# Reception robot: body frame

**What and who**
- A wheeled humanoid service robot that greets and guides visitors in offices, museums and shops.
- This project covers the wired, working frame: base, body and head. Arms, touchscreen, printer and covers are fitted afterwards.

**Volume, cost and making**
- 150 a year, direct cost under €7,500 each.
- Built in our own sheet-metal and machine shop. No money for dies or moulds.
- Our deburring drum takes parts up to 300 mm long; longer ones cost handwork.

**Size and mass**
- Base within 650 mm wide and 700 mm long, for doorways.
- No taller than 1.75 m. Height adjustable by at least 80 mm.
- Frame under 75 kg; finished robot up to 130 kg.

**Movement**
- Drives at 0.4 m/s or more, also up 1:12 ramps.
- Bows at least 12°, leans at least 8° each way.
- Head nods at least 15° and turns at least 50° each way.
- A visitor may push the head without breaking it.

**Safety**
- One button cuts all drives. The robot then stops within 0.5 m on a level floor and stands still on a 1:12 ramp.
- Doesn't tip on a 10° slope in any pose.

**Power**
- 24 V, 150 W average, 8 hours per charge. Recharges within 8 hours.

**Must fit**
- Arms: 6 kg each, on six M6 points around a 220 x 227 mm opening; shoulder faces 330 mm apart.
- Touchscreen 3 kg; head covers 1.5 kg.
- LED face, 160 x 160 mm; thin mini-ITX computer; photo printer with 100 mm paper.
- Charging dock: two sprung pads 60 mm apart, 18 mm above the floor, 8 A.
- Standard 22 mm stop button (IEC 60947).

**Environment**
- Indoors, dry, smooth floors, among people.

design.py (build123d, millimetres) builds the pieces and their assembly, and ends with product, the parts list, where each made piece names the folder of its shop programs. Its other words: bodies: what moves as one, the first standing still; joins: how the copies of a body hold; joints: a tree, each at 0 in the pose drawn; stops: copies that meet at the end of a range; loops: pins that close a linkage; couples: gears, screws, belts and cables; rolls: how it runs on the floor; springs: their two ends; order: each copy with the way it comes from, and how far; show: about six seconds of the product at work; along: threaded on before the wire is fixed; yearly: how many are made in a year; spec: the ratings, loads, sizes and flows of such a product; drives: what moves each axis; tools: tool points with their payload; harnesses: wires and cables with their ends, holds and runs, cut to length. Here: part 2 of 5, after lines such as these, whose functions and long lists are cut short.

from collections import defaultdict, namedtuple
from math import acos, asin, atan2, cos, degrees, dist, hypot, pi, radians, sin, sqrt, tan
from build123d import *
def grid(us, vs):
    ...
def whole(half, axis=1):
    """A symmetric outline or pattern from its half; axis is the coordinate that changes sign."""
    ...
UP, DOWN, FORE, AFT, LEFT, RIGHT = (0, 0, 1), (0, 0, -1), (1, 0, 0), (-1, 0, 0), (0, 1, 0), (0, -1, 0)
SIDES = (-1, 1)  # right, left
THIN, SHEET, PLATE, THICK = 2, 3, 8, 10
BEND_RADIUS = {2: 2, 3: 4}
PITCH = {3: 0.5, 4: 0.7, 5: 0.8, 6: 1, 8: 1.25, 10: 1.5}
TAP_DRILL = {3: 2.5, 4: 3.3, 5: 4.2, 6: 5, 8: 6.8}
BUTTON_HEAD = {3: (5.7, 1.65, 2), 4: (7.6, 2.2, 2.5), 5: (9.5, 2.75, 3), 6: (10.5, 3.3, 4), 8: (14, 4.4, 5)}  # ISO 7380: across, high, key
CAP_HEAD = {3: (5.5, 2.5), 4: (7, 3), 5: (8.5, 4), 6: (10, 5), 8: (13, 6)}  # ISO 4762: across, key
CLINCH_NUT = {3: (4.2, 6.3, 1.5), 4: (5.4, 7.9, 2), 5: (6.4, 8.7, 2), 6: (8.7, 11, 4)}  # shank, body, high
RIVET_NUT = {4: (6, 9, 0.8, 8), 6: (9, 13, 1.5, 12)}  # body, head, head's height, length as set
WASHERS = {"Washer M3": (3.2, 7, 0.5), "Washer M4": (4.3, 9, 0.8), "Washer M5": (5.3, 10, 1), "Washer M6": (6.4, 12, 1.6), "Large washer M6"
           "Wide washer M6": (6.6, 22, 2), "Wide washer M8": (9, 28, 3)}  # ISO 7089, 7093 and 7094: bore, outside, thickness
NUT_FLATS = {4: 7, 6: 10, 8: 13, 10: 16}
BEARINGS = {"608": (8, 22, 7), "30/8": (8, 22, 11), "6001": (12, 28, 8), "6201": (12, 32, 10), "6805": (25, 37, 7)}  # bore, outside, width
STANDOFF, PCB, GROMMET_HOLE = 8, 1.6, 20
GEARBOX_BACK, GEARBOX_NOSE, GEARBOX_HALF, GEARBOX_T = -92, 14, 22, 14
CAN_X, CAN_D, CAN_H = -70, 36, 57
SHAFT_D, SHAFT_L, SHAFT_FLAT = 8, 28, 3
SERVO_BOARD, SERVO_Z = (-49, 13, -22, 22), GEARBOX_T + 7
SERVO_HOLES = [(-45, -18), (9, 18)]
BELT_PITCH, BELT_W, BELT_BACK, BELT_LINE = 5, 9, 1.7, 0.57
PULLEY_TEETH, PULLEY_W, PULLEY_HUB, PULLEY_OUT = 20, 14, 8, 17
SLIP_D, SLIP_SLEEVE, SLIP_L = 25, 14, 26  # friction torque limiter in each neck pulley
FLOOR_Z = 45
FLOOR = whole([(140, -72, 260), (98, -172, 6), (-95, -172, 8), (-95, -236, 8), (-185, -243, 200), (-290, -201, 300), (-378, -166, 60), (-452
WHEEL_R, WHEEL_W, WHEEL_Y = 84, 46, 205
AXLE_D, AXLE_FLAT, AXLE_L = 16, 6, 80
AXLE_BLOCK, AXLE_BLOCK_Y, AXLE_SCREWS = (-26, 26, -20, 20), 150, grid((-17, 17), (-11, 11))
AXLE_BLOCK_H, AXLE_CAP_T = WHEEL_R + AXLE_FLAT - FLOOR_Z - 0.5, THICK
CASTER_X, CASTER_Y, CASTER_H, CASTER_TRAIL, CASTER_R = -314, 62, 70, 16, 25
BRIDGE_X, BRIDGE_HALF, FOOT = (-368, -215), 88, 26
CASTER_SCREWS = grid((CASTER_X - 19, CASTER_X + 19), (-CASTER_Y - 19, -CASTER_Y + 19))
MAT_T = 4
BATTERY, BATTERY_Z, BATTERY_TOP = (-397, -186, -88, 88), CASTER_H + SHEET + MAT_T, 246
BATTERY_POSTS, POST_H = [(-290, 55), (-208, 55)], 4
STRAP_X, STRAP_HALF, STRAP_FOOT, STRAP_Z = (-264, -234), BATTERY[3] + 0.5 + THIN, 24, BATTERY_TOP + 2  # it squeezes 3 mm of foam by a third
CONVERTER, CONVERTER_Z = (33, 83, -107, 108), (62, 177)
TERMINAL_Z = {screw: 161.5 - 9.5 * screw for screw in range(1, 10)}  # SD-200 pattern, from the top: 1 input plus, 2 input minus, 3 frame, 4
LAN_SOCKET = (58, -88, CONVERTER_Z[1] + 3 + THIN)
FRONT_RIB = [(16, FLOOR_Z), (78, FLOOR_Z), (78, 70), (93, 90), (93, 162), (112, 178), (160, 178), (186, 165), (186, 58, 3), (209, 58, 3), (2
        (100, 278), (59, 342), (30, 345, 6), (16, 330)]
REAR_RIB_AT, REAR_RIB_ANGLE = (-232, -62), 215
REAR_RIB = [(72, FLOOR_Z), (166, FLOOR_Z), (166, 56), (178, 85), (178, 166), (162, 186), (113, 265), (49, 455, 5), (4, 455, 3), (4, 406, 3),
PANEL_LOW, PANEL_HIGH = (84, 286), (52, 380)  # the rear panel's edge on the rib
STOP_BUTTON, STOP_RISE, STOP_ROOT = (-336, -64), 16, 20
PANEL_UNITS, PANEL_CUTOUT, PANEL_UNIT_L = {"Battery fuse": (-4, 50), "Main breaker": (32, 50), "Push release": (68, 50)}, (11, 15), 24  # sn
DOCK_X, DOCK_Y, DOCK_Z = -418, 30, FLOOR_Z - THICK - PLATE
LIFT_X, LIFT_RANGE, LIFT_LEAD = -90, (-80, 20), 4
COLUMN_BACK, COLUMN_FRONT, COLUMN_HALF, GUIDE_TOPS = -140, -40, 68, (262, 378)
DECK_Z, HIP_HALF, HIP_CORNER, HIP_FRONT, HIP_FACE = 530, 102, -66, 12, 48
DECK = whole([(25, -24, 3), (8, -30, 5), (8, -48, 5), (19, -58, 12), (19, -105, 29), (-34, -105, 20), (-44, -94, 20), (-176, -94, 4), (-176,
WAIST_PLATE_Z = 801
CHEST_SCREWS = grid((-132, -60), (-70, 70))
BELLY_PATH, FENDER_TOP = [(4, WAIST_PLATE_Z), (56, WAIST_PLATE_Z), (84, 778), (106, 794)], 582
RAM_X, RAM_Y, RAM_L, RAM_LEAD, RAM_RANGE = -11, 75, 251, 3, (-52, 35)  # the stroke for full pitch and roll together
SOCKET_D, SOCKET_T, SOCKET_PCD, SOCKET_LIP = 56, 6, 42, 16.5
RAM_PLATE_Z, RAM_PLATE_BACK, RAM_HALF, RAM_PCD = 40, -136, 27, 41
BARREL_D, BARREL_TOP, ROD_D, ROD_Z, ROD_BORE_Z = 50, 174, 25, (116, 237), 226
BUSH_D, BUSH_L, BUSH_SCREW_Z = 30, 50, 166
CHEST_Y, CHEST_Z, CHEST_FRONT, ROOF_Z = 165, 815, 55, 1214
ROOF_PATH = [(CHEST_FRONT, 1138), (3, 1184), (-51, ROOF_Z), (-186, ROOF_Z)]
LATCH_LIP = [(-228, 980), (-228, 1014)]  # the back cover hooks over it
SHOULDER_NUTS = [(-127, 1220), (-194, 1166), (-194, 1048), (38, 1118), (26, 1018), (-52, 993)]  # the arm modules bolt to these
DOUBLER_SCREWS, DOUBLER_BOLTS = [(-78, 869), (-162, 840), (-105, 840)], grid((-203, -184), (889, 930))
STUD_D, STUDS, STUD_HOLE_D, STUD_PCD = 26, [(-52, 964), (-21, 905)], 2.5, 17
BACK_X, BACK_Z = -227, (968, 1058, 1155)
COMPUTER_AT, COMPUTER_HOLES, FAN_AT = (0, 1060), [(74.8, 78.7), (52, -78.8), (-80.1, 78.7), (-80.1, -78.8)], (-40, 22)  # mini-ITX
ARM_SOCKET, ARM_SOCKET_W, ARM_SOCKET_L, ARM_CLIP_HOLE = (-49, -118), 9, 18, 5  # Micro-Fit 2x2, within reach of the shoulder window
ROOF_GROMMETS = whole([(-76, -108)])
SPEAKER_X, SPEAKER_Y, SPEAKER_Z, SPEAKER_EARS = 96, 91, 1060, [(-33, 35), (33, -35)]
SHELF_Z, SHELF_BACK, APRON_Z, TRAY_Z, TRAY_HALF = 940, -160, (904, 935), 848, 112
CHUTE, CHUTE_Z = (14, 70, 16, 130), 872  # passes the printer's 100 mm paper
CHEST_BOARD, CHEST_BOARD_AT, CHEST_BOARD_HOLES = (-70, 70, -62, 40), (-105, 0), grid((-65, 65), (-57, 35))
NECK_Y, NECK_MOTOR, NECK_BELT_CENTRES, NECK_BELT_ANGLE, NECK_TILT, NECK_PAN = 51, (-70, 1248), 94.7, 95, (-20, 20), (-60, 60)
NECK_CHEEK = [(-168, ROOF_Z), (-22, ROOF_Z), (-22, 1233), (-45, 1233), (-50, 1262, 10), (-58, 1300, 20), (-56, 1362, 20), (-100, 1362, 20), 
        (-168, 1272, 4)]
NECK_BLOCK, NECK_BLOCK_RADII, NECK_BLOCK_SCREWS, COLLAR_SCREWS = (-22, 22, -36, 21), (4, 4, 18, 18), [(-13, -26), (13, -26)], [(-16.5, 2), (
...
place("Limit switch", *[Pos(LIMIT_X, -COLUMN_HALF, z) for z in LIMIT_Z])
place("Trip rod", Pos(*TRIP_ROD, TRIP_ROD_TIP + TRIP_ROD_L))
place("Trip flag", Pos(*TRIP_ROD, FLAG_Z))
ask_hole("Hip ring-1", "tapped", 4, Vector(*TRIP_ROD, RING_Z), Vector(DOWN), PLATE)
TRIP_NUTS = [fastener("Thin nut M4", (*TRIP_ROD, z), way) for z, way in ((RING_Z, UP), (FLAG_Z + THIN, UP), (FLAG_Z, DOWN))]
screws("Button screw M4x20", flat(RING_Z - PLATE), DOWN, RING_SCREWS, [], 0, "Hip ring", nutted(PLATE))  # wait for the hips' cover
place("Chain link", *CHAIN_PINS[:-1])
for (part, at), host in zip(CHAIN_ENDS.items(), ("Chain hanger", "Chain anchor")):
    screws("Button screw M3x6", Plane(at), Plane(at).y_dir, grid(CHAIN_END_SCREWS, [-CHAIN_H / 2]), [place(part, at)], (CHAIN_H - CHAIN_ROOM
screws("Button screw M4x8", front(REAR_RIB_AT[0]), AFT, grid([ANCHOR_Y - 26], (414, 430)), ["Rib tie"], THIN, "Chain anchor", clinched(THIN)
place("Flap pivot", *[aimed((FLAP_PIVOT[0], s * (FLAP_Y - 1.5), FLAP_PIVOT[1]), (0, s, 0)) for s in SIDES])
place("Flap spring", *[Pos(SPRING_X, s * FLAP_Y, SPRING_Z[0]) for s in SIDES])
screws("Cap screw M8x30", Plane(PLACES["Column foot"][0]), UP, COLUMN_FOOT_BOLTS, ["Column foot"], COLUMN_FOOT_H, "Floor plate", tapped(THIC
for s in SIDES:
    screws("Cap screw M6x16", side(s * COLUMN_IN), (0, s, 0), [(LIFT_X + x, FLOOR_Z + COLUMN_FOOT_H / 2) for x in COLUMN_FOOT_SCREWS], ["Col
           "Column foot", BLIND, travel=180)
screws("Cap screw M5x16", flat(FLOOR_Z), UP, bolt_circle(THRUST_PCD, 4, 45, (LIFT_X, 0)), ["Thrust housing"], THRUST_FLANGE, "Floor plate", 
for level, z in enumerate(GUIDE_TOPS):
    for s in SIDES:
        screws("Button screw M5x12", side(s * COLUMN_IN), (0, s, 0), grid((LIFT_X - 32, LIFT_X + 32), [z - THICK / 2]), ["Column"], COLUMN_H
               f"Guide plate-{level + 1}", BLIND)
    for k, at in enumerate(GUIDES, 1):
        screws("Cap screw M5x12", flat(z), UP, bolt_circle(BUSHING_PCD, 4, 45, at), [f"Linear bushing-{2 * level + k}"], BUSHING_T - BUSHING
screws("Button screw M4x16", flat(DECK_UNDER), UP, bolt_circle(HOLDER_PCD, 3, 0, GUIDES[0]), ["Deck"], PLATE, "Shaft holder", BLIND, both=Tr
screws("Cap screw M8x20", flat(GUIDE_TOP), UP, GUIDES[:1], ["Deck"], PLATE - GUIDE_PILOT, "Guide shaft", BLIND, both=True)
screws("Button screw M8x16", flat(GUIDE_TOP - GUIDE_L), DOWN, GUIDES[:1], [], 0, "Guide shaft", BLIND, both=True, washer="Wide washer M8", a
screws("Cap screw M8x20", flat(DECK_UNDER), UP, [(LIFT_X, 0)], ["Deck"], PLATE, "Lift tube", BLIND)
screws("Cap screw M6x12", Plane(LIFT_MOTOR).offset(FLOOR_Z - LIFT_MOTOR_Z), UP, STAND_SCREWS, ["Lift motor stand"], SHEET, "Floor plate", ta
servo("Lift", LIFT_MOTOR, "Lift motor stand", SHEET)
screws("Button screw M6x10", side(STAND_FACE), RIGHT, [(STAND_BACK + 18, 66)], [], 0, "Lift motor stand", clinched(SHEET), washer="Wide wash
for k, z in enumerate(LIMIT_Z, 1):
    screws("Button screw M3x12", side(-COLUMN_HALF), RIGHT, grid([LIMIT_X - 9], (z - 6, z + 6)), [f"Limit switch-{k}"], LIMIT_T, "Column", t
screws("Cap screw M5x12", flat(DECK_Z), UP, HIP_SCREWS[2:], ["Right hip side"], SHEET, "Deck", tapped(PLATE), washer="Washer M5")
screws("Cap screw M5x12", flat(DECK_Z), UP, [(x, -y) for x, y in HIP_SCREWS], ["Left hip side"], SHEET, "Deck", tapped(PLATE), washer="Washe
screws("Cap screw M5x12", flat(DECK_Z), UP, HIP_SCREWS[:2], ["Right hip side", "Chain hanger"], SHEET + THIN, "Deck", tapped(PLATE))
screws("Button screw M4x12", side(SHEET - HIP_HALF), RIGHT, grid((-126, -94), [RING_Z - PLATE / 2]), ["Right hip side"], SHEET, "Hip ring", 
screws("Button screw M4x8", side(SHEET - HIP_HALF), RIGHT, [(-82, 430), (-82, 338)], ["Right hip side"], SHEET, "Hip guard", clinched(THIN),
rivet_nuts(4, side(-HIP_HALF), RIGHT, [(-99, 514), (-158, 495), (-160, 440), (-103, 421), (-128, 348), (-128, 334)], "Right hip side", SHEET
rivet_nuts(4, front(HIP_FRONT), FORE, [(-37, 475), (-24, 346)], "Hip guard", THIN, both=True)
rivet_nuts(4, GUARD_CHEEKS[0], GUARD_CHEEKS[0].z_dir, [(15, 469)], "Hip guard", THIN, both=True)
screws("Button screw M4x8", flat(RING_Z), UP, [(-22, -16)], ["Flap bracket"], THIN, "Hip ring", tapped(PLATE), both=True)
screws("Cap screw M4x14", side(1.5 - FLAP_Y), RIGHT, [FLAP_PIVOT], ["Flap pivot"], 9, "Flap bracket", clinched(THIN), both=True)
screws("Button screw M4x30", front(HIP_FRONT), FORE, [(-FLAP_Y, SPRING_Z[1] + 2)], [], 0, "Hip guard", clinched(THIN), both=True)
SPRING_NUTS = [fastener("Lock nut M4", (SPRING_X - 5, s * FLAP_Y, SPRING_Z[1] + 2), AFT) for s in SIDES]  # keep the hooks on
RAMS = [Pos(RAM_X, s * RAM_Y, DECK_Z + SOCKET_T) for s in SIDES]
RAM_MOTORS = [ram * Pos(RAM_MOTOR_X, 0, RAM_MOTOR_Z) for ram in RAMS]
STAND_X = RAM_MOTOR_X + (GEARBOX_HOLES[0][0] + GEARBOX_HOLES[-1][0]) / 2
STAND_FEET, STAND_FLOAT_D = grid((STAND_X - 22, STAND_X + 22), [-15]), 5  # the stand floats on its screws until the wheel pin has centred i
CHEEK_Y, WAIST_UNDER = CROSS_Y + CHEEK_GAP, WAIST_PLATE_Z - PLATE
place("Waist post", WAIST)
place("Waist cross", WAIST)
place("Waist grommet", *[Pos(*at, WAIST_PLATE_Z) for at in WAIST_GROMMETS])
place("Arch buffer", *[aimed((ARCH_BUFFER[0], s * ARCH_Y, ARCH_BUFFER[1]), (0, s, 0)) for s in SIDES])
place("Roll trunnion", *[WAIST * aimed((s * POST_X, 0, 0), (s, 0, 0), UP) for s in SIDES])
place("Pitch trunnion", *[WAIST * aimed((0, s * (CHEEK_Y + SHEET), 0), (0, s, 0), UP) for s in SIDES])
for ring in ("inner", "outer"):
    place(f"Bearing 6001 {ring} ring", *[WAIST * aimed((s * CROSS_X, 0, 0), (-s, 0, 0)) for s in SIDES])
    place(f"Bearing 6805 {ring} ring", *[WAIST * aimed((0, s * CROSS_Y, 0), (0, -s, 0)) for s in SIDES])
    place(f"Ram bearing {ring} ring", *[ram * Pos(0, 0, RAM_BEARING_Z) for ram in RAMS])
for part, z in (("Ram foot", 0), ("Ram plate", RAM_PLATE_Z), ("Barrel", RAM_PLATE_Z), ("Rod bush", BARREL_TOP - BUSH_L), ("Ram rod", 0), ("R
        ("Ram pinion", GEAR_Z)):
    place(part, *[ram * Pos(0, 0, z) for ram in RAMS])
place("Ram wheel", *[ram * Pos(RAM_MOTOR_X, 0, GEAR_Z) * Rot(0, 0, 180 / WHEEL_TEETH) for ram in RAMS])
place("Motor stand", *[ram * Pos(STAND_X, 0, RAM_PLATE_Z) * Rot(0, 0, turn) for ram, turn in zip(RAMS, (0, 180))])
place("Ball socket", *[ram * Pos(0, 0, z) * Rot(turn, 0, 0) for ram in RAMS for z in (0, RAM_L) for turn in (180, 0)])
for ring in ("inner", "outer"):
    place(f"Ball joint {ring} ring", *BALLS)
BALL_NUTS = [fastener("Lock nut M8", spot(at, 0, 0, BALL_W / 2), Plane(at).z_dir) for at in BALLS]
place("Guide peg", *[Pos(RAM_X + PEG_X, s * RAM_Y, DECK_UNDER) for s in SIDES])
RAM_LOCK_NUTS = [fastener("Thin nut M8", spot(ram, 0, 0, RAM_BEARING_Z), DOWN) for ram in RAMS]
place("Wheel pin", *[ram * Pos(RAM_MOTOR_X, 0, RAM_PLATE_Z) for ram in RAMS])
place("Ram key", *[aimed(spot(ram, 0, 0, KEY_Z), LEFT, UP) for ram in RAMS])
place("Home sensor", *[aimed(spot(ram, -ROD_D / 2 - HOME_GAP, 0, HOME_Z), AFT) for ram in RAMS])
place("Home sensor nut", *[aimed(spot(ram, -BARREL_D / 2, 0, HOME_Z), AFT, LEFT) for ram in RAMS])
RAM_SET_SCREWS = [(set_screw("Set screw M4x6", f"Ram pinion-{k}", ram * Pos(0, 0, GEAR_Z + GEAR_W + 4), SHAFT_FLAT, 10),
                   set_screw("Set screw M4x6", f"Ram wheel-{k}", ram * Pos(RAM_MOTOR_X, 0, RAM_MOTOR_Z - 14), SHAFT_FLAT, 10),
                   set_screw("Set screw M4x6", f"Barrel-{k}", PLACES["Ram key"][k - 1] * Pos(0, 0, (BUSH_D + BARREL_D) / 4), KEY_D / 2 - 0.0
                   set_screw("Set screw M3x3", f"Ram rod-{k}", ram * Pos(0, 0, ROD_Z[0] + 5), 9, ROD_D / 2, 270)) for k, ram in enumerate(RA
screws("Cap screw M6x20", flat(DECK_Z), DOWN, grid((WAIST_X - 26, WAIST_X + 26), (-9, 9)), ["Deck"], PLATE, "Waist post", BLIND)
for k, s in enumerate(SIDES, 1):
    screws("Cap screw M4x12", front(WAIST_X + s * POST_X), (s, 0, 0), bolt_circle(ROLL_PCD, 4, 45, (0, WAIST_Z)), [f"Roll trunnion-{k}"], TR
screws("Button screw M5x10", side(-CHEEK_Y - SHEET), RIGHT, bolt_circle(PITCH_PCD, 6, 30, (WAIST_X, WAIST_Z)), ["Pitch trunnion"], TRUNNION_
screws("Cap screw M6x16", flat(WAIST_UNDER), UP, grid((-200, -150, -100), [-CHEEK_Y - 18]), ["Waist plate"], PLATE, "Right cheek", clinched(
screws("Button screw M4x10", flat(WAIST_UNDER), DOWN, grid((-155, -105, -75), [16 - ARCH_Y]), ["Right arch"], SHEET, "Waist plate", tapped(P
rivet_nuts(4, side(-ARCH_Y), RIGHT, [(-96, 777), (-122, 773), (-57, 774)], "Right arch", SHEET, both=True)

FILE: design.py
screws("Button screw M4x10", flat(WAIST_PLATE_Z), UP, [(14, 0), (30, 0)], ["Belly tab"], SHEET, "Waist plate", tapped(PLATE))
for at in bolt_circle(SOCKET_PCD, 4, 45, (RAM_X, -RAM_Y)):
    screws("Cap screw M4x25", flat(DECK_Z + SOCKET_T), DOWN, [at], ["Ball socket-1", "Deck"], SOCKET_T + PLATE, "Ball socket-2", nutted(SOCKET_T), both=True)
    screws("Cap screw M4x25", flat(WAIST_UNDER - SOCKET_T), UP, [at], ["Ball socket-4", "Waist plate"], SOCKET_T + PLATE, "Ball socket-3", nutted(SOCKET_T), both=True)
screws("Button screw M4x12", front(RAM_X + BARREL_D / 2), FORE, [(-RAM_Y, spot(RAMS[0], 0, 0, BUSH_SCREW_Z).Z)], [], 0, "Barrel", tapped((BARREL_D - BUSH_D) / 2 + 0.5), both=True,
       after=["Rod bush"])  # its tip keeps the bush in
screws("Button screw M4x6", side(-CHEEK_Y - SHEET), RIGHT, [(-163, 722), (-115, 732), (-198, 679)], [], 0, "Right cheek", tapped(SHEET), both=True)  # wait for the waist's cover
screws("Button screw M3x6", flat(FENDER_TOP), UP, [(DECK[0][0] + 11, -78)], [], 0, "Ram fender", clinched(THIN), both=True)
rivet_nuts(4, slope(*BELLY_PATH[2:]), slope(*BELLY_PATH[2:]).z_dir, [(0, 17)], "Belly tab", SHEET)
screws("Button screw M4x12", front(DECK[0][0]), FORE, [(-14, DECK_Z - PLATE / 2)], ["Ram fender"], THIN, "Deck", BLIND, both=True)
screws("Button screw M4x20", Plane(RAMS[0]).offset(RAM_PLATE_Z), DOWN, [polar(RAM_PCD / 2, a) for a in (-100, 0, 100)], ["Ram plate", "Ram foot"], PLATE + 6, "Barrel", BLIND, both=True)
screws("Button screw M4x12", Plane(RAMS[0]).offset(RAM_PLATE_Z), DOWN, STAND_FEET, ["Ram plate"], PLATE, "Motor stand", clinched(THIN), both=True, after=["Wheel pin"])
screws("Cap screw M4x8", Plane(RAMS[0] * side(-RAM_HALF).location), RIGHT, [(STAND_X + 6, 59)], ["Right ram guard"], THIN, "Motor stand", clinched(THIN), both=True)
for k, at in enumerate(RAM_MOTORS, 1):
    servo("Waist", at, f"Motor stand-{k}", THIN)

# Chest
CHEST_IN, CHEST_FLOOR_Z = CHEST_Y - SHEET, CHEST_Z + 2 * SHEET
BROW, YOKE = slope(*ROOF_PATH[:2]), slope(*ROOF_PATH[1:3])
STRAP_PLANE = BROW.offset(THIN)
STRAP_START = (SPEAKER_X - STRAP_PLANE.origin.X) / STRAP_PLANE.y_dir.X
SPEAKER_TOP = spot(STRAP_PLANE, 0, STRAP_START).Z
SPEAKER_CREST = SPEAKER_TOP + 11
place("Roof grommet", *[Pos(*at, ROOF_Z) for at in ROOF_GROMMETS])
place("Chest spacer", *[Pos(*at, WAIST_PLATE_Z) for at in CHEST_SCREWS])
place("Doubler", Pos(0, -CHEST_Y, 0), Pos(0, CHEST_Y + SHEET, 0))
place("Side tab", Pos(0, -CHEST_Y, 0), Pos(0, CHEST_Y + THIN, 0))
for part, (x, z) in zip(("Pin stud", "Round stud"), STUDS):
    place(part, *[aimed((x, s * CHEST_Y, z), (0, s, 0)) for s in SIDES])
    screws("Button screw M5x10", side(-CHEST_Y), LEFT, [(x, z)], ["Right chest side"], SHEET, part, tapped(12), both=True)
for part in ("Speaker", "Speaker dome"):
    place(part, *[front(SPEAKER_X).location * Pos(s * SPEAKER_Y, SPEAKER_Z) for s in SIDES])
for part in ("Computer", "Computer ports", "Computer cooler", "Computer fan"):
    place(part, front(BACK_X + THIN + STANDOFF).location * Pos(*COMPUTER_AT))
place("Chest board", Pos(*CHEST_BOARD_AT, SHELF_Z + STANDOFF) * Rot(0, 0, 90))
screws("Cap screw M6x30", flat(WAIST_PLATE_Z), UP, CHEST_SCREWS, ["Chest floor"], CHEST_FLOOR_Z - WAIST_PLATE_Z, "Waist plate", tapped(PLATE))
screws("Cap screw M5x8", flat(CHEST_Z + SHEET), DOWN, grid((-135, -90, -45, -5), [17 - CHEST_Y]), ["Right chest side"], SHEET, "Chest floor", clinched(SHEET), both=True)
screws("Button screw M4x10", side(-CHEST_Y), RIGHT, DOUBLER_SCREWS, ["Doubler"], SHEET, "Right chest side", clinched(SHEET), both=True)
screws("Cap screw M4x12", side(-CHEST_Y), RIGHT, DOUBLER_BOLTS, ["Doubler"], SHEET, "Right chest side", clinched(SHEET), both=True, washer="Washer M4")
screws("Button screw M4x8", side(-CHEST_Y), RIGHT, grid([30], (967, 989)), ["Side tab"], THIN, "Right chest side", clinched(SHEET), both=True)
rivet_nuts(6, side(-CHEST_Y), RIGHT, SHOULDER_NUTS, "Right chest side", SHEET, both=True)
rivet_nuts(4, side(-CHEST_Y), RIGHT, [(-142, 1215), (-100, 1215)], "Right chest side", SHEET, both=True)
rivet_nuts(4, side(-CHEST_Y - THIN), RIGHT, [(66, 979)], "Side tab", THIN, both=True)
for host, points in (("Chest back", [(-215, 1047), (-215, 1033)]), ("Card shelf", [(-200, 950), (-200, 970), (20, 950)]), ("Roof", [(28, 1146), (-22, 1185), (-37, 1194), (-177, 1203)])):
    screws("Button screw M4x8", side(-CHEST_IN), RIGHT, points, ["Right chest side"], SHEET, host, clinched(THIN), both=True)
screws("Button screw M4x8", BROW, BROW.z_dir, [(-122, 11), (-88, 11)], ["Speaker panel"], THIN, "Roof", clinched(THIN), both=True)
rivet_nuts(4, BROW, BROW.z_dir, [(-103, 33), (-103, 56)], "Roof", THIN, both=True)  # for the touchscreen's bracket
rivet_nuts(4, YOKE, YOKE.z_dir, [(-135, 36), (-112, 24), (-80, 16), (-61, 16)], "Roof", THIN, both=True)
rivet_nuts(4, flat(ROOF_Z), UP, [(-96, -138), (-72, -138)], "Roof", THIN, both=True)
rivet_nuts(4, STRAP_PLANE, STRAP_PLANE.z_dir, [(-105, -11)], "Speaker panel", THIN, both=True)
rivet_nuts(4, front(SPEAKER_X), FORE, grid((-40, -23), [1017]), "Speaker panel", THIN)
# These wait for the chest's covers
screws("Button screw M5x8", YOKE, YOKE.z_dir, [(-31, 22)], [], 0, "Roof", clinched(THIN), both=True, washer="Washer M5")
screws("Cap screw M4x8", BROW, BROW.z_dir, [(-144, 15)], [], 0, "Roof", clinched(THIN), both=True)
screws("Cap screw M4x8", front(LATCH_LIP[0][0]), FORE, [(-CHEST_Y - 13, 989)], [], 0, "Right chest side", tapped(SHEET), both=True)
screws("Cap screw M4x8", front(CHEST_FRONT), FORE, grid([16 - CHEST_Y], (963, 985)), [], 0, "Right chest side", clinched(SHEET), both=True)
place("Cable duct", *[BROW.offset(-THIN).location * Pos(y, 41) for y in (-39, -3)])
for k, s in enumerate(SIDES, 1):
    screws("Button screw M4x8", front(SPEAKER_X), FORE, [(s * SPEAKER_Y + y, SPEAKER_Z + z) for y, z in SPEAKER_EARS], [f"Speaker-{k}"], 2, "Speaker panel", clinched(THIN))
screws("Button screw M4x8", front(SPEAKER_X), FORE, grid([-34], (1041, 1104)), ["Camera bracket"], THIN, "Speaker panel", clinched(THIN), both=True)
screws("Brass standoff M3x5", flat(SPEAKER_CREST), UP, grid([SPEAKER_X - 13], (-36, -18, 0)), [], 0, "Speaker panel", clinched(THIN))
screws("Cap screw M4x8", front(CHEST_FRONT), FORE, grid([16 - CHEST_Y], (913, 924)), ["Apron"], THIN, "Right chest side", clinched(SHEET), both=True)
screws("Button screw M4x8", flat(CHEST_FLOOR_Z), UP, grid((-115, -25), [-TRAY_HALF - 11]), ["Printer tray"], THIN, "Chest floor", clinched(SHEET), both=True)
screws("Button screw M4x8", front(CHEST_FRONT), FORE, [(-18, 914)], ["Apron"], THIN, "Printer tray", clinched(THIN))
screws("Button screw M4x8", flat(TRAY_Z), UP, grid((47, 62), [CHUTE[2] - 11]), ["Photo chute"], THIN, "Printer tray", clinched(THIN))
screws("Cap screw M4x20", flat(TRAY_Z - THIN), DOWN, [(28, -28), (28, -12)], ["Tray latch"], 13, "Printer tray", nutted(THIN))
board_on("Computer", COMPUTER_HOLES, "Chest back", THIN)
board_on("Chest board", CHEST_BOARD_HOLES, "Card shelf", THIN)

# Neck
NECK_X, NECK_Z = polar(NECK_BELT_CENTRES, NECK_BELT_ANGLE, NECK_MOTOR)
NECK, NECK_BELT_Y = Pos(NECK_X, 0, NECK_Z), NECK_Y - PULLEY_OUT
NECK_MOTORS = [aimed((NECK_MOTOR[0], s * NECK_Y, NECK_MOTOR[1]), (0, s, 0), FORE) for s in SIDES]
place("Neck axle", NECK * aimed((0, 0, 0), LEFT, FORE))
place("Spider", NECK)
place("Crown gear", NECK)
place("Crown spacer", NECK * Pos(0, 0, BEVEL_TOE + 7))
place("Side gear", *[NECK * aimed((0, 0, 0), (0, s, 0), UP) * Rot(0, 0, 180 / BEVEL_TEETH) for s in SIDES])
place("Gear bush", *[NECK * aimed((0, s * (SPIDER_D / 2 + 0.1), 0), (0, s, 0)) for s in SIDES])
place("Neck block", *[NECK * aimed((0, s * NECK_Y, 0), (0, s, 0), (-s, 0, 0)) for s in SIDES])
place("Neck belt", *[side(s * NECK_BELT_Y).location * Pos(*NECK_MOTOR) * Rot(0, 0, NECK_BELT_ANGLE) for s in SIDES])
for part in ("Neck pulley", "Slip hub"):
    place(part, *[at * Pos(0, 0, -PULLEY_OUT) for at in NECK_MOTORS])

for ring in ("inner", "outer"):
    place(f"Bearing 608 {ring} ring", *PLACES["Neck block"], *[NECK * Pos(0, 0, z) for z in (BEVEL_TOE, CROWN_H - 7)])
NECK_SET_SCREWS = [set_screw("Set screw M4x6", f"Slip hub-{k}", at * Pos(0, 0, (PULLEY_W + PULLEY_HUB) / 2), SHAFT_FLAT, 11) for k, at in enumerate(PLACES["Slip hub"], 1)]
SPIDER_SCREW = set_screw("Set screw M5x8", "Spider", NECK, NECK_AXLE_D / 2 - 1, SPIDER_D / 2)
place("Stop spacer", NECK * Pos(0, 0, CROWN_H))
place("Stop arm", NECK * Pos(0, 0, STOP_ARM_Z))
SPIDER_NUT = fastener("Thin nut M8", spot(NECK, 0, 0, STOP_ARM_Z + STOP_ARM_T), UP)
screws("Cap screw M5x10", side(SHEET - NECK_Y), RIGHT, NECK_POST_SCREWS[:1], ["Right neck cheek"], SHEET, "Neck post", clinched(THIN), both=True, washer="Washer M5")
screws("Button screw M4x8", side(SHEET - NECK_Y), RIGHT, NECK_POST_SCREWS[1:], ["Right neck cheek"], SHEET, "Neck post", clinched(THIN), both=True)
screws("Button screw M5x8", flat(ROOF_Z), DOWN, grid((-156, -115, -66), [18 - NECK_Y]), ["Roof"], THIN, "Right neck cheek", clinched(SHEET), both=True)
screws("Button screw M4x8", flat(ROOF_Z), DOWN, [(NECK_POST[1] - 13, -7)], ["Roof"], THIN, "Neck post", clinched(THIN), both=True)
screws("Cap screw M6x10", flat(NECK_CHEEK[2][1] + SHEET), UP, [(-32, -NECK_Y - 15)], [], 0, "Right neck cheek", clinched(SHEET), both=True,
       washer="Wide washer M6")  # waits for the collar cover
for k, hand in enumerate(("Right", "Left"), 1):
    block = Plane(PLACES["Neck block"][k - 1])
    screws("Button screw M4x12", block, -block.z_dir, NECK_BLOCK_SCREWS, [f"{hand} neck cheek"], SHEET, f"Neck block-{k}", tapped(THICK))
    screws("Button screw M5x10", block.offset(7), block.z_dir, [(0, 0)], [f"Neck block-{k}"], 0, "Neck axle", BLIND)
    screws("Button screw M4x6", block.offset(THICK), block.z_dir, COLLAR_SCREWS, [], 0, f"Neck block-{k}", tapped(THICK))  # wait for the collar cover
    servo("Neck", NECK_MOTORS[k - 1], f"{hand} neck cheek", SHEET, "Neck servo board", "Nut plate", f"Neck belt-{k}")

# Head
HEAD_IN, HEAD_BRIDGE_Z = HEAD_Y - SHEET, NECK_Z + CROWN_H + SHEET
FACE_PLANE = slope(FACE_FOOT, polar(FACE, 90 + FACE_LEAN, FACE_FOOT)).offset(-FACE_T)
NAPE_TONGUE = slope(NAPE_TIP, NAPE_PATH[0])
place("Head side", Pos(0, -HEAD_IN, 0), Pos(0, HEAD_Y, 0))
place("Face matrix", FACE_PLANE.location)
place("Head board", FACE_PLANE.offset(-THIN - STANDOFF).location * Pos(0, HEAD_BOARD_V) * Rot(0, 180, 0))
screws("Button screw M4x10", flat(NECK_Z + CROWN_H), UP, bolt_circle(CROWN_PCD, 4, 45, (NECK_X, 0)), ["Head bridge"], SHEET, "Crown gear", INSERT)
screws("Button screw M4x10", side(-HEAD_IN), RIGHT, grid((NECK_X - 6, NECK_X + 22), [HEAD_BRIDGE_Z - 16]), ["Head side"], SHEET, "Head bridge", clinched(SHEET), both=True)
screws("Button screw M4x8", FACE_PLANE, RIGHT, [(-HEAD_IN, v, -12) for v in (22, 146)], ["Head side"], SHEET, "Face carrier", clinched(THIN), both=True)
screws("Button screw M4x8", side(-HEAD_IN), RIGHT, grid([NAPE_PATH[0][0] + 12], (1403, 1446)), ["Head side"], SHEET, "Nape plate", clinched(THIN), both=True)
screws("Button screw M3x6", FACE_PLANE, -FACE_PLANE.z_dir, FACE_SCREWS, ["Face carrier"], THIN, "Face matrix", BLIND)
rivet_nuts(4, side(-HEAD_Y), RIGHT, [(27, 1424), (25, 1327), (-165, 1458)], "Head side", SHEET, both=True)  # for the head's covers
place("Head tab", *[aimed((HEAD_TAB_AT[0], s * HEAD_IN, HEAD_TAB_AT[1]), UP, (-s, 0, 0)) for s in SIDES])
screws("Button screw M4x8", side(-HEAD_IN), RIGHT, [HEAD_TAB_AT], ["Head side"], SHEET, "Head tab", clinched(THIN), both=True)
rivet_nuts(4, flat(HEAD_TAB_AT[1] + HEAD_TAB_H), UP, [(HEAD_TAB_AT[0], 17 - HEAD_IN)], "Head tab", THIN, both=True)
rivet_nuts(4, slope(*NAPE_PATH[2:]).offset(THIN), slope(*NAPE_PATH[2:]).z_dir, [(-52, 21)], "Nape plate", THIN, both=True)
PAN_STOP_AT = polar(STOP_ARM_R, -PAN_STOP - degrees(asin((STOP_ARM_HALF + CAP_HEAD[6][0] / 2) / STOP_ARM_R)), (NECK_X, 0))
screws("Cap screw M6x10", flat(HEAD_BRIDGE_Z), UP, whole([PAN_STOP_AT]), [], 0, "Head bridge", clinched(SHEET), washer="Washer M6")  # their heads meet the stop arm
PAN_STOP_SCREWS = FIXINGS[-1].copies
rivet_nuts(4, FACE_PLANE, -FACE_PLANE.y_dir, [(y, CHIN_V - THIN, 12) for y in (-40, -14)], "Face carrier", THIN, both=True)
board_on("Head board", HEAD_BOARD_HOLES, "Face carrier", THIN)
for k, (hand, s) in enumerate(zip(("Right", "Left"), SIDES), 1):
    board_on(place(f"{hand} ear board", aimed((EAR_AT[0], s * (HEAD_Y + STANDOFF), EAR_AT[1]), (0, s, 0), (-s, 0, 0))), [(-s * u, v) for u, v in EAR_HOLES], f"Head side-{k}", SHEET)

# Tie mounts: the copy that each sticks to, its place, the way it faces and the way its loom runs
RIB_FACE, RIB_OUT = FRONT_RIB_PLANE.z_dir, FRONT_RIB_PLANE.x_dir
LEFT_RIB = upright((REAR_RIB_AT[0], -REAR_RIB_AT[1]), -REAR_RIB_ANGLE).offset(SHEET)
MOUNTS = {
    "strap leg": ("Battery strap", (-249, STRAP_HALF, 185), LEFT, UP), "strap top": ("Battery strap", (-249, -20, STRAP_Z + THIN), UP, LEFT),
    "dock": ("Floor plate", (-408, 88, FLOOR_Z), UP, LEFT), "rear floor": ("Floor plate", (-288, 162, FLOOR_Z), UP, FORE),
    "left aisle": ("Floor plate", (-175, 50, FLOOR_Z), UP, RIGHT), "right aisle": ("Floor plate", (-175, -50, FLOOR_Z), UP, RIGHT),
    "left lane": ("Floor plate", (-153, 50, FLOOR_Z), UP, RIGHT), "right lane": ("Floor plate", (-153, -70, FLOOR_Z), UP, RIGHT),
    "column low": ("Column", (-70, COLUMN_HALF, 112), LEFT, FORE), "column high": ("Column", (-70, COLUMN_HALF, 134), LEFT, FORE),
        "column front": ("Column", (COLUMN_FRONT, 44, 125), FORE, RIGHT),
    "converter left": ("Converter bracket", (CONVERTER[0] - THIN, 30, 124), AFT, RIGHT), "converter right": ("Converter bracket", (CONVERTER[0] - THIN, -85, 124), AFT, RIGHT),
    "rib root": ("Right front rib", spot(FRONT_RIB_PLANE, 32, 135), RIB_FACE, UP), "rib leg": ("Right front rib", spot(FRONT_RIB_PLANE, 70, 130), RIB_FACE, UP),
    "rib arch": ("Right front rib", spot(FRONT_RIB_PLANE, 144, 198), RIB_FACE, RIB_OUT), "skirt": ("Floor plate", (-110, -222, FLOOR_Z), UP, RIGHT),
    "lid": ("Converter bracket", (70, 70, LAN_SOCKET[2]), UP, LEFT), "bow": ("Floor plate", (108, 80, FLOOR_Z), UP, (0.3, -1, 0)),
    "strap foot": ("Battery strap", (-249, STRAP_HALF, 105), LEFT, UP), "strap shoulder": ("Battery strap", (-249, 62, STRAP_Z + THIN), UP, RIGHT),
    "brake front": ("Floor plate", (-50, 88, FLOOR_Z), UP, AFT), "brake rear": ("Floor plate", (-178, 102, FLOOR_Z), UP, AFT),
    "column right": ("Column", (-90, -COLUMN_HALF, 135), RIGHT, DOWN), "rib head": ("Left rear rib", spot(LEFT_RIB, 52, 398), LEFT_RIB.z_dir, UP),
    "strap rear": ("Battery strap", (-249, -75, STRAP_Z + THIN), UP, AFT), "stand": ("Lift motor stand", (LIFT_MOTOR.position.X - GEARBOX_HALF - 10, -156, 100), AFT, UP)}
LOOM_TAB = Pos(-151, 0, ROOF_Z) * Rot(0, 0, 180)
screws("Button screw M4x8", Plane(LOOM_TAB), UP, [(14, 0)], [place("Loom tab", LOOM_TAB)], THIN, "Roof", clinched(THIN))
place("Arm socket", *[Pos(*at, SHELF_Z) * Rot(0, 0, 90 * s) for at, s in zip(whole([ARM_SOCKET]), SIDES)])
SCREEN_PLUGS = [(122, 26, 1020), (124, 41, 1052), (122, 57, 1060)]
place("Screen plug", *[Pos(*at) for at in SCREEN_PLUGS])
MOUNT_COPIES = {name: place("Tie mount", aimed(at, way, along)) for name, (_, at, way, along) in MOUNTS.items()}
PRESSED += [Fixing([MOUNT_COPIES[name]], [named(host)], way, 8) for name, (host, _, way, _) in MOUNTS.items()]


# ======== Features that many pieces share ========
def outline(corners):
    """The face inside a list of corners. Radii that would run into each other shrink to fit."""
    spots, count = [Vector(c[0], c[1]) for c in corners], len(corners)
    legs = [(spots[k - 1] - spots[k], spots[(k + 1) % count] - spots[k]) for k in range(count)]
    halves = [radians(a.get_angle(b)) / 2 for a, b in legs]
    cuts = [c[2] / tan(half) if len(c) > 2 else 0 for c, half in zip(corners, halves)]
    runs = []
    for k, (at, (a, b), half, cut) in enumerate(zip(spots, legs, halves, cuts)):
        if cut:
            cut *= min(1, 0.98 * a.length / (cut + cuts[k - 1]), 0.98 * b.length / (cut + cuts[(k + 1) % count]))
            a, b = a.normalized(), b.normalized()
        runs.append([at + a * cut, at + (a + b).normalized() * cut * (1 - sin(half)) / cos(half), at + b * cut] if cut else [at])
    edges = []
    for run, following in zip(runs, runs[1:] + runs[:1]):
        edges += [Edge.make_three_point_arc(*run)] if len(run) > 1 else []
        edges.append(Edge.make_line(run[-1], following[0]))
    face = Face(Wire(edges))
    return face if face.normal_at().Z > 0 else -face


def pad(plane, corners, amount, mode=Mode.ADD):
    """Extrudes an outline along the plane's normal."""
    extrude(plane * outline(corners), amount, dir=plane.z_dir, mode=mode)


def windows(plane, outlines, reach=SHEET + 0.5):
    """Cuts outlines to both sides of the plane."""
    extrude([plane.offset(-reach) * outline(o) for o in outlines], 2 * reach, dir=plane.z_dir, mode=Mode.SUBTRACT)


def bosses(plane, d, points, amount, mode=Mode.ADD):
    """Extrudes circles along the plane's normal."""
    extrude([plane * (Pos(*p) * Face(Wire.make_circle(d / 2))) for p in points], amount, dir=plane.z_dir, mode=mode)


def holes(plane, d, points, reach=SHEET + 0.5):
    bosses(plane.offset(-reach), d, points, 2 * reach, Mode.SUBTRACT)


def slots(plane, width, runs, reach=SHEET + 0.5):
    """Cuts a round-ended slot between each pair of centres."""
    with BuildSketch(plane.offset(-reach)) as sketch:
        for a, b in runs:
            with Locations(((a[0] + b[0]) / 2, (a[1] + b[1]) / 2)):
                SlotCenterToCenter(dist(a, b), width, rotation=degrees(atan2(b[1] - a[1], b[0] - a[0])))
    extrude(sketch.sketch, 2 * reach, dir=plane.z_dir, mode=Mode.SUBTRACT)


def turned(profile, at=Location(), mode=Mode.ADD):
    """Revolves a profile of (radius, z) corners."""
    add(at * Solid.revolve(Plane.XZ * outline(profile), 360, Axis.Z), mode=mode)


def fixing_holes(piece):
    """Clearance holes, clinch holes and threads for the piece's screw patterns."""
    tools = []
    for bore in HOLES[piece]:
        profile = rect(0, bore.size / 2, 0, bore.depth)
        if bore.kind == "blind":
            core, deep = TAP_DRILL[bore.size] / 2, bore.depth + 2 * PITCH[bore.size]
            profile = [*profile[:3], (core, bore.depth), (core, deep), (0, deep + 0.6 * core)]
        tools.append(aimed(bore.at, bore.along) * Solid.revolve(Plane.XZ * outline(profile), 360, Axis.Z))
    add(tools, mode=Mode.SUBTRACT)


def rims(plane, corners):
    """Each edge of a wall: its ends, and the direction from it into the wall."""
    pairs = list(zip(corners, [*corners[1:], corners[0]]))
    normal = plane.z_dir * sum(a[0] * b[1] - a[1] * b[0] for a, b in pairs)
    ends = [(spot(plane, *a[:2]), spot(plane, *b[:2])) for a, b in pairs]
    return [(a, b, normal.cross(b - a).normalized()) for a, b in ends]


def shared_edge(first, second):
    """The stretch of edge that two walls share, with the direction into each."""
    for a, b, into_first in rims(*first):
        along = (b - a).normalized()
        for c, d, into_second in rims(*second):
            low, high = sorted((p - a).dot(along) for p in (c, d))
            low, high = max(low, 0), min(high, (b - a).length)
            if high - low > 1 and all((p - a).cross(along).length < 0.01 for p in (c, d)):
                return a + along * low, a + along * high, into_first, into_second


def folded(t, toward, *walls):
    """Sheet metal from walls (plane, outline) drawn to their sharp corners: each shared edge becomes a bend with reliefs. The first wall's thickness lies toward that direction."""
    r, faces, bends = BEND_RADIUS[t], [plane * outline(corners) for plane, corners in walls], []
    metal = [(walls[0][0].z_dir * walls[0][0].z_dir.dot(Vector(toward))).normalized()]
    for child in range(1, len(walls)):
        parent, (a, b, u, v) = next((k, edge) for k in range(child) if (edge := shared_edge(walls[k], walls[child])))
        inside_u, inside_v, along = (v - u * u.dot(v)).normalized(), (u - v * u.dot(v)).normalized(), (b - a).normalized()
        convex = metal[parent].dot(inside_u) > 0
        metal.append(inside_v if convex else -inside_v)
        setback = (r + t * convex) * tan(acos(-u.dot(v)) / 2)
        for k, way in ((parent, u), (child, v)):
            near, far, a0, b0 = way * setback, way * (setback + t / 2), a - along * t, b + along * t
            faces[k] = max(faces[k].cut(Face(Wire.make_polygon([a0 - way * t, b0 - way * t, b0 + far, b + far, b + near, a + near, a + far, a0 + far]))).faces(), key=lambda f: f.area)
        centre, rays = a + u * setback + inside_u * (r + t * convex), (inside_u, (inside_u + inside_v).normalized(), inside_v)
        inner, outer = ([centre - ray * radius for ray in rays] for radius in (r, r + t))
        section = Wire([Edge.make_three_point_arc(*inner), Edge.make_line(inner[2], outer[2]), Edge.make_three_point_arc(*outer), Edge.make_line(outer[0], inner[0])])
        bends.append(Solid.extrude(Face(section), b - a))
    add([Solid.extrude(face, way * t) for face, way in zip(faces, metal)] + bends)


def left_hand(right):
    with BuildPart() as p:
        add(right)
        mirror(about=Plane.XZ, mode=Mode.REPLACE)
    return p.part


def tie_slots(u, v, upward=True):
    """Two slots with a bridge between them, for a cable tie round a loom that runs along v, or along u."""
    return [rect(u + s * 5 - 2, u + s * 5 + 2, v - 4, v + 4) if upward else rect(u - 4, u + 4, v + s * 5 - 2, v + s * 5 + 2) for s in SIDES]


def bare_board(piece, corners, pegs=()):
    with BuildPart() as p:
        pad(flat(0), corners, PCB)
        holes(flat(0), 3.2, [(b.at.X, b.at.Y) for b in HOLES[piece]])
        if pegs:
            holes(flat(0), 3, pegs)
    return p.part


def sleeve(bore, outside, length, edge=0.3):
    """Profile of a tube with broken outer edges."""
    return [(bore / 2, 0), (outside / 2 - edge, 0), (outside / 2, edge), (outside / 2, length - edge), (outside / 2 - edge, length), (bore / 2, length)]


def pulley_radius(teeth):
    return teeth * BELT_PITCH / (2 * pi) - BELT_LINE


def pulley_grooves(teeth, z, width):
    bosses(flat(z), 3.3, bolt_circle(2 * pulley_radius(teeth) - 1, teeth), width, Mode.SUBTRACT)


# ======== Standard parts ========
def shank(d, length):
    return [(0, -length), (0.38 * d, -length), (d / 2, 0.12 * d - length), (d / 2, 0)]


def hexagon(flats, centre=(0, 0), start=0):
    return bolt_circle(flats / cos(pi / 6), 6, start, centre)


def make_button_screw(d, length):
    across, high, key = BUTTON_HEAD[d]
    with BuildPart() as p:
        turned([*shank(d, length), (across / 2, 0), (across / 2, 0.15 * high), (0.45 * across, 0.4 * high), (0.22 * across, high), (0, high)])
        pad(flat(high), hexagon(key), -0.7 * high, Mode.SUBTRACT)
    return p.part


def make_cap_screw(d, length):
    across, key = CAP_HEAD[d]
    with BuildPart() as p:
        turned([*shank(d, length), (across / 2, 0), (across / 2, 0.9 * d), (0.45 * across, d), (0, d)])
        pad(flat(d), hexagon(key), -0.55 * d, Mode.SUBTRACT)
    return p.part


def make_set_screw(d, length):
    with BuildPart() as p:
        turned([*shank(d, length), (0, 0)])
        pad(flat(0), hexagon(d / 2), -d / 2, Mode.SUBTRACT)
    return p.part


def make_brass_standoff(d, length):
    with BuildPart() as p:
        pad(flat(0), hexagon(5), STANDOFF)
        turned([*shank(d, length), (0, 0)])
        holes(flat(STANDOFF), d, [(0, 0)], 6)
    return p.part


def make_clinch_nut(d):
    neck, across, high = CLINCH_NUT[d]
    with BuildPart() as p:
        turned([(d / 2, -0.9), (neck / 2, -0.9), (neck / 2, 0), (across / 2, 0), (across / 2, high), (d / 2, high)])
    return p.part


def make_rivet_nut(d, sheet):
    """As set: its shank has folded into a bulge behind the sheet."""
    body, head, high, length = RIVET_NUT[d]
    r, fold = body / 2, -sheet - 0.35 * d
    with BuildPart() as p:
        turned([(d / 2, -length), (r, -length), (r, fold), (1.3 * r, fold + 0.4), (1.3 * r, -sheet), (r, -sheet), (r, 0), (head / 2, 0), (head / 2, high - 0.3), (head / 2 - 0.3, high),
                (0.58 * d, high), (0.58 * d, fold), (d / 2, fold)])
    return p.part


def make_washer(piece):
    bore, outside, thickness = WASHERS[piece]
    with BuildPart() as p:
        turned(rect(bore / 2, outside / 2, 0, thickness))
    return p.part


def make_insert(d, length):
    with BuildPart() as p:
        turned(rect(d / 2, (d + 1) / 2, -length, 0))
    return p.part


def nut_body(d, high):
    r = NUT_FLATS[d] / 2
    pad(flat(0), hexagon(2 * r), high)
    turned([(d / 2, 0), (r, 0), (1.2 * r, 0.15 * r), (1.2 * r, high - 0.15 * r), (r, high), (d / 2, high)], mode=Mode.INTERSECT)


def make_lock_nut(d):
    with BuildPart() as p:
        nut_body(d, 0.8 * d)
        turned([(d / 2, 0.8 * d), (0.47 * NUT_FLATS[d], 0.8 * d), (0.4 * NUT_FLATS[d], d + 1), (d / 2, d + 1)])
    return p.part


def make_thin_nut(d):
    with BuildPart() as p:
        nut_body(d, max(d / 2, 2.2))
    return p.part


def make_bearing_ring(number, outer):
    bore, outside, width = BEARINGS[number]
    race = (bore + 0.32 * (outside - bore)) / 2
    with BuildPart() as p:
        turned(sleeve(2 * race + 0.6, outside, width) if outer else rect(bore / 2, race, 0, width))
    return p.part


def make_grommet(wall):
    r = GROMMET_HOLE / 2
    with BuildPart() as p:
        turned([(r - 2.5, 2, 1), (r + 2, 2, 1), (r + 2, 0), (r, 0), (r, -wall), (r + 2, -wall), (r + 2, -wall - 2, 1), (r - 2.5, -wall - 2, 1)])
    return p.part


def make_gearmotor():
    top = GEARBOX_T + CAN_H
    with BuildPart() as p:
        pad(flat(0), rect(GEARBOX_BACK, GEARBOX_NOSE, -GEARBOX_HALF, GEARBOX_HALF, 4), GEARBOX_T)
        turned([(0, GEARBOX_T), (CAN_D / 2, GEARBOX_T), (CAN_D / 2, top - 9), (CAN_D / 2 - 0.6, top - 8), (CAN_D / 2, top - 7), (CAN_D / 2, top, 1.5), (6.5, top), (6.5, top + 3),
                (0, top + 3)], Pos(CAN_X, 0))
        bosses(flat(GEARBOX_T), 6, SERVO_HOLES, SERVO_Z - GEARBOX_T)
        turned([(0, 0), (4.03, 0), (4.03, 3), (11, 3), (11, 11), (4.03, 11), (4.03, GEARBOX_T), (0, GEARBOX_T)], mode=Mode.SUBTRACT)
        fixing_holes("Lift gearmotor")
    return p.part


def make_gearmotor_shaft():
    """Output shaft with its last wheel, and the encoder's magnet on its tail."""
    with BuildPart() as p:
        turned([*shank(SHAFT_D, SHAFT_L)[:3], (4, 3.05), (10.5, 3.05), (10.5, 10.95), (4, 10.95), (4, SERVO_Z - 2.5), (0, SERVO_Z - 2.5)])
        pad(flat(-SHAFT_L), rect(SHAFT_FLAT, 5, -4, 4), SHAFT_L - 2, Mode.SUBTRACT)
    return p.part


def make_servo_board():
    return bare_board("Servo board", rect(*SERVO_BOARD, 2))


def make_neck_servo_board():
    return bare_board("Neck servo board", rect(*SERVO_BOARD, 2))


def pulley_rim(bore):
    r, w = pulley_radius(PULLEY_TEETH), PULLEY_W / 2
    turned([(bore / 2, 1 - w), (r - 0.5, 1 - w), (r, 1.5 - w), (r, w - 1.5), (18, w - 1.5), (18, w), (bore / 2, w)])
    pulley_grooves(PULLEY_TEETH, -w, PULLEY_W - 1.5)


def make_pulley(bore, piece):
    with BuildPart() as p:
        pulley_rim(bore)
        turned(rect(bore / 2, 11, PULLEY_W / 2, PULLEY_W / 2 + PULLEY_HUB))
        fixing_holes(piece)
    return p.part


def make_neck_pulley():
    """Its web runs between the slip hub's two linings."""
    with BuildPart() as p:
        pulley_rim(SLIP_SLEEVE + 0.1)
        bosses(flat(1), SLIP_D + 0.5, [(0, 0)], -PULLEY_W, Mode.SUBTRACT)
        bosses(flat(4), SLIP_D + 0.5, [(0, 0)], PULLEY_W, Mode.SUBTRACT)
    return p.part


def make_slip_hub():
    """From the top: hub, lining, sleeve, lining and thrust ring, disc springs, and the nut that sets the torque."""
    r, bore, top = SLIP_D / 2, SHAFT_D / 2, PULLEY_W / 2 + PULLEY_HUB
    with BuildPart() as p:
        turned([(bore, -7), (10, -7), (r, -5), (9, -3), (r, -3), (r, 1), (SLIP_SLEEVE / 2, 1), (SLIP_SLEEVE / 2, 4), (r, 4), (r, 8), (11, 8), (11, top), (bore, top)])
        pad(flat(top - SLIP_L), hexagon(19), 4)
        holes(flat(0), SHAFT_D, [(0, 0)], SLIP_L)
        fixing_holes("Slip hub")
    return p.part


def make_belt(centres, teeth):
    """A belt from a motor pulley at the origin to a pulley on the x axis."""
    # It has teeth all round; those in the pulleys' grooves are left off
    small, large = pulley_radius(PULLEY_TEETH) + 0.02, pulley_radius(teeth) + 0.02
    lean = degrees(asin((large - small) / centres))
    with BuildPart() as p:
        with BuildSketch(flat(-BELT_W / 2)):
            for back, mode in ((BELT_BACK, Mode.ADD), (0, Mode.SUBTRACT)):
                a, b, c, d = whole([polar(small + back, 90 + lean), polar(large + back, 90 + lean, (centres, 0))])
                with BuildLine():
                    Line(a, b)
                    ThreePointArc(b, (centres + large + back, 0), c)
                    Line(c, d)
                    ThreePointArc(d, (-small - back, 0), a)
                make_face(mode=mode)
            with Locations(*whole([polar(k, lean, polar(small - 0.5, 90 + lean)) for k in range(15, int(centres) - 14, BELT_PITCH)])):
                Circle(1.5)
        extrude(amount=BELT_W)
    return p.part


# ======== Base ========
def make_floor_plate():
    with BuildPart() as p:
        pad(flat(FLOOR_Z), FLOOR, -THICK)
        holes(flat(FLOOR_Z), 88, whole([(CASTER_X, CASTER_Y)]), THICK)
        holes(flat(FLOOR_Z), 26, [(LIFT_X, 0)], THICK)
        windows(flat(FLOOR_Z), [rect(DOCK_X - 14, DOCK_X + 14, -46, 46, 8)], THICK)
        fixing_holes("Floor plate")
    return p.part


def make_hub_stator():
    """Hollow axle with its flat, two bearings and the stator of 27 slots; z points outward."""
    with BuildPart() as p:
        turned([(4, -AXLE_L), (AXLE_D / 2, -AXLE_L), (AXLE_D / 2, -21), (17.5, -21), (17.5, -14), (11, -14), (11, -3), (34, -3), (34, -12), (52, -12), (52, 12), (34, 12), (34, 3), (11, 3),
                (11, 10), (16, 10), (16, 17), (0, 17), (0, -AXLE_L + 2), (4, -AXLE_L + 2)])
        with BuildSketch(), PolarLocations(46, 27):
            Rectangle(14, 3)
        extrude(amount=12, both=True, mode=Mode.SUBTRACT)
        pad(flat(-AXLE_L), rect(AXLE_FLAT, 9, -8, 8), 50, Mode.SUBTRACT)
    return p.part


def make_hub_rotor():
    """Shell and inner cover, with the ring of 30 magnets."""
    with BuildPart() as p:
        turned([(9, -23), (64, -23), (66, -20), (66, 20), (0, 20), (0, 17.05), (16.03, 17.05), (16.03, 13), (21, 13), (21, 16), (56, 16), (56, -18), (22, -18), (22, -14), (17.53, -14),
                (17.53, -21.05), (9, -21.05)])
        with BuildSketch(), PolarLocations(54.6, 30):
            Rectangle(4, 10)
        extrude(amount=12, both=True)
    return p.part


def make_hub_cover():
    with BuildPart() as p:
        turned([(0, 20), (66, 20), (69, 21), (68, 23), (58, 25), (0, 25)])
        windows(flat(23), [[(*polar(r, turn + a), k) for r, a, k in ((13, -24, 0), (55, -18, 5), (55, 18, 5), (13, 24, 0))] for turn in range(-36 + 14, 324, 72)])
        holes(flat(23), 40, [(0, 0)])
    return p.part


def make_tyre():
    w = WHEEL_W / 2
    with BuildPart() as p:
        turned([(66, -20), (69, -21), (71, -w), (WHEEL_R, -w, 11), (WHEEL_R, w, 11), (71, w), (69, 21), (66, 20)])
        for z in (-7, 7):
            turned(rect(WHEEL_R - 2, WHEEL_R + 1, z - 0.8, z + 0.8), mode=Mode.SUBTRACT)
        for s in SIDES:
            with BuildSketch(flat(s * 7)), PolarLocations(WHEEL_R, 40, 4.5 + s * 2):
                Rectangle(6, 1.6)
            extrude(amount=s * w, mode=Mode.SUBTRACT)
    return p.part


def make_axle_block():
    half, seat = AXLE_D / 2 + 0.05, WHEEL_R - AXLE_D / 2 - FLOOR_Z
    with BuildPart() as p:
        pad(flat(0), rect(*AXLE_BLOCK), AXLE_BLOCK_H)
        windows(side(0), [rect(-half, half, seat, AXLE_BLOCK_H)], AXLE_BLOCK[3])
        fixing_holes("Axle block")
    return p.part


def make_axle_cap():
    with BuildPart() as p:
        pad(flat(0), rect(*AXLE_BLOCK, 4), AXLE_CAP_T)
        fixing_holes("Axle cap")
    return p.part


def make_caster_plate():
    with BuildPart() as p:
        pad(flat(CASTER_H), rect(-25, 25, -25, 25, 4), -2)
        turned([(0, 56), (9, 56), (9, 59), (5, 59), (5, 64), (16, 64), (16, CASTER_H - 2), (0, CASTER_H - 2)])
        fixing_holes("Caster plate")
    return p.part


def make_caster_fork():
    with BuildPart() as p:
        pad(side(14), [(17, 63.95), (-20, 63.95), (-CASTER_TRAIL - 9, CASTER_R - 7, 5), (-CASTER_TRAIL + 6, CASTER_R - 7, 5), (17, 54)], 28)
        windows(front(0), [rect(-11.5, 11.5, 0, 59.05)], 40)
        holes(flat(62), 10.1, [(0, 0)])
        bosses(side(14), 8, [(-CASTER_TRAIL, CASTER_R)], 28)
    return p.part


def make_caster_wheel():
    with BuildPart() as p:
        turned(whole([(4.05, -11.3), (9, -11.3), (9, -10), (CASTER_R, -10, 4)]), aimed((-CASTER_TRAIL, 0, CASTER_R), LEFT))
    return p.part


def make_caster_bridge():
    (back, nose), w, top, low = BRIDGE_X, BRIDGE_HALF, CASTER_H + SHEET, FLOOR_Z + SHEET
    with BuildPart() as p:
        folded(SHEET, DOWN, (flat(top), rect(back, nose, -w, w)), *[(front(x), rect(-w, w, low, top)) for x in BRIDGE_X],
               lip(front(back), (-w, low), (w, low), -FOOT), lip(front(nose), (-w, low), (w, low), FOOT))
        fixing_holes("Caster bridge")
    return p.part


def make_battery_mat():
    with BuildPart() as p:
        pad(flat(BATTERY_Z), rect(BRIDGE_X[0] + 8, BRIDGE_X[1] - 8, -BRIDGE_HALF + 14, BRIDGE_HALF - 14, 6), -MAT_T)
        holes(flat(BATTERY_Z), 10, whole(CASTER_SCREWS[1::2]), MAT_T)
    return p.part


def make_battery():
    with BuildPart() as p:
        pad(flat(BATTERY_Z), rect(*BATTERY, 8), BATTERY_TOP - BATTERY_Z)
        fillet(p.edges().group_by(Axis.Z)[-1], 3)
        bosses(flat(BATTERY_TOP), 16, BATTERY_POSTS, POST_H)
        fixing_holes("Battery")
    return p.part


def make_battery_strap():
    w, top, low = STRAP_HALF, STRAP_Z + THIN, FLOOR_Z + THIN
    with BuildPart() as p:
        folded(THIN, DOWN, (flat(top), rect(*STRAP_X, -w, w)), *[(side(s * w), rect(*STRAP_X, low, top)) for s in SIDES],
               *[(flat(low), rect(*STRAP_X, s * w, s * (w + STRAP_FOOT))) for s in SIDES])
        fixing_holes("Battery strap")
    return p.part


def make_battery_stop():
    with BuildPart() as p:
        folded(SHEET, UP, (flat(0), rect(0, 27, -30, 30, (0, 3, 3, 0))), lip(flat(0), (0, -30), (0, 30), BATTERY_Z + 10 - FLOOR_Z - SHEET))  # the battery lifts over it
        fixing_holes("Battery stop")
    return p.part


def make_strap_pad():
    with BuildPart() as p:
        pad(flat(STRAP_Z), rect(*STRAP_X, -80, 80), -3)
    return p.part


def make_terminal_boot():
    with BuildPart() as p:
        turned([(7.8, 0), (10, 0), (10, 14, 3), (0, 14), (0, 12), (7.8, 12)])
        windows(front(9), [rect(-4, 4, 0, 11)])
    return p.part


def make_converter():
    (back, face, right, left), (low, high) = CONVERTER, CONVERTER_Z
    with BuildPart() as p:
        pad(flat(low), rect(*CONVERTER, 1), high - low)
        pad(flat(low + 2), rect(back + 4, face - 1, right + 18, left - 2), high - low - 4, Mode.SUBTRACT)
        pad(flat(low + 2), rect(back + 2, back + 28, right, right + 16), high - low - 4, Mode.SUBTRACT)
        windows(front(face), [rect(y - 1.5, y + 1.5, z, z + 24) for y in range(-72, 80, 7) for z in (low + 12, low + 45, low + 78)], 2)
        fixing_holes("Converter")
    return p.part


def make_converter_circuit():
    with BuildPart() as p:
        pad(flat(CONVERTER_Z[0] + 2), rect(CONVERTER[0] + 8, CONVERTER[1] - 4, CONVERTER[2] + 20, CONVERTER[3] - 4), CONVERTER_Z[1] - CONVERTER_Z[0] - 4)
    return p.part


def make_converter_terminals():
    back, right = CONVERTER[0], CONVERTER[2]
    with BuildPart() as p:
        pad(side(right + 16), rect(back + 6, back + 24, TERMINAL_Z[9] - 6, TERMINAL_Z[1] + 6), 15)
        windows(side(right), [rect(back + 12, back + 25, z - 4, z + 4) for z in TERMINAL_Z.values()], 12)
        bosses(front(back + 12), 6.5, [(right + 7, z) for z in TERMINAL_Z.values()], 3)
    return p.part


def make_converter_bracket():
    back, top, w = CONVERTER[0] - THIN, LAN_SOCKET[2], 106
    with BuildPart() as p:
        folded(THIN, FORE, (front(back), whole([(-126, FLOOR_Z), (-126, 56), (-w, 62), (-w, top)], 0)), (flat(top), rect(back, CONVERTER[1] + 3, -w, w)),
               lip(front(back), (-126, FLOOR_Z), (126, FLOOR_Z), 36), lip(flat(top), (CONVERTER[1] + 3, -w), (CONVERTER[1] + 3, w), -13))
        fixing_holes("Converter bracket")
    return p.part


def make_network_socket():
    with BuildPart() as p:
        pad(flat(0), rect(-9.5, 9.5, -17, 17, 1), 22)
        pad(flat(0), rect(-18, 18, -5, 5, 3), 3.5)
        windows(side(-17), [whole([(-3, 5), (-3, 8), (-6, 8), (-6, 16)], 0)], 14)
        fixing_holes("Network socket")
    return p.part

def make_right_front_rib():
    with BuildPart() as p:
        folded(SHEET, FORE, (FRONT_RIB_PLANE, FRONT_RIB), FRONT_RIB_FOOT, *FRONT_RIB_LIPS)
        windows(FRONT_RIB_PLANE, [[(*c, 2) for c in bolt_circle(28, 4, 10, (120, 198))]])
        fixing_holes("Right front rib")
    return p.part


def make_left_front_rib():
    return left_hand(make_right_front_rib())


def make_right_rear_rib():
    with BuildPart() as p:
        folded(SHEET, FORE, (REAR_RIB_PLANE, REAR_RIB), REAR_RIB_FOOT, lip(REAR_RIB_PLANE, (72, 60), (72, 258), -20))
        windows(REAR_RIB_PLANE, [rect(150, 168, 124, 168, 4)])
        fixing_holes("Right rear rib")
    return p.part


def make_left_rear_rib():
    return left_hand(make_right_rear_rib())


def make_rib_tie():
    (x, y), low, high = REAR_RIB_AT, 406, 455
    with BuildPart() as p:
        folded(THIN, AFT, (front(x), rect(y, -y, low, high)), *[(upright((x, s * y), s * REAR_RIB_ANGLE), rect(0, 24, low, high, (0, 3, 3, 0))) for s in SIDES])
        fixing_holes("Rib tie")
    return p.part


def make_rear_panel():
    (low, high), (wide, tall) = PANEL_CORNERS, PANEL_CUTOUT
    length, shelf, edge, (x, y) = PANEL_LENGTH, PANEL_LENGTH + STOP_RISE, STOP_SHELF, STOP_BUTTON
    ear = [PANEL_LOW, PANEL_HIGH, (PANEL_HIGH[0] + 20, PANEL_HIGH[1] + 7, 3), (PANEL_LOW[0] + 20, PANEL_LOW[1] + 7, 3)]
    with BuildPart() as p:
        folded(THIN, AFT, (PANEL_PLANE, [(low.Y, 0), (-low.Y, 0), (-high.Y, length), (STOP_ROOT, length), (STOP_ROOT, shelf), (y - 24, shelf), (y - 24, length), (high.Y, length)]),
               *[(upright((REAR_RIB_AT[0], s * REAR_RIB_AT[1]), s * REAR_RIB_ANGLE), ear) for s in SIDES],
                   (flat(edge.Z), [(x - 22, y - 24, 10), (edge.X, y - 24), (edge.X, STOP_ROOT), (edge.X - 14, STOP_ROOT, 6), (x - 22, y + 26, 10)]))
        holes(flat(edge.Z), 22.3, [STOP_BUTTON])  # IEC 60947 22 mm cut-out
        windows(PANEL_PLANE, [*[rect(u - wide, u + wide, v - tall, v + tall) for u, v in PANEL_UNITS.values()], *tie_slots(-70, 20)])
        fixing_holes("Rear panel")
    return p.part
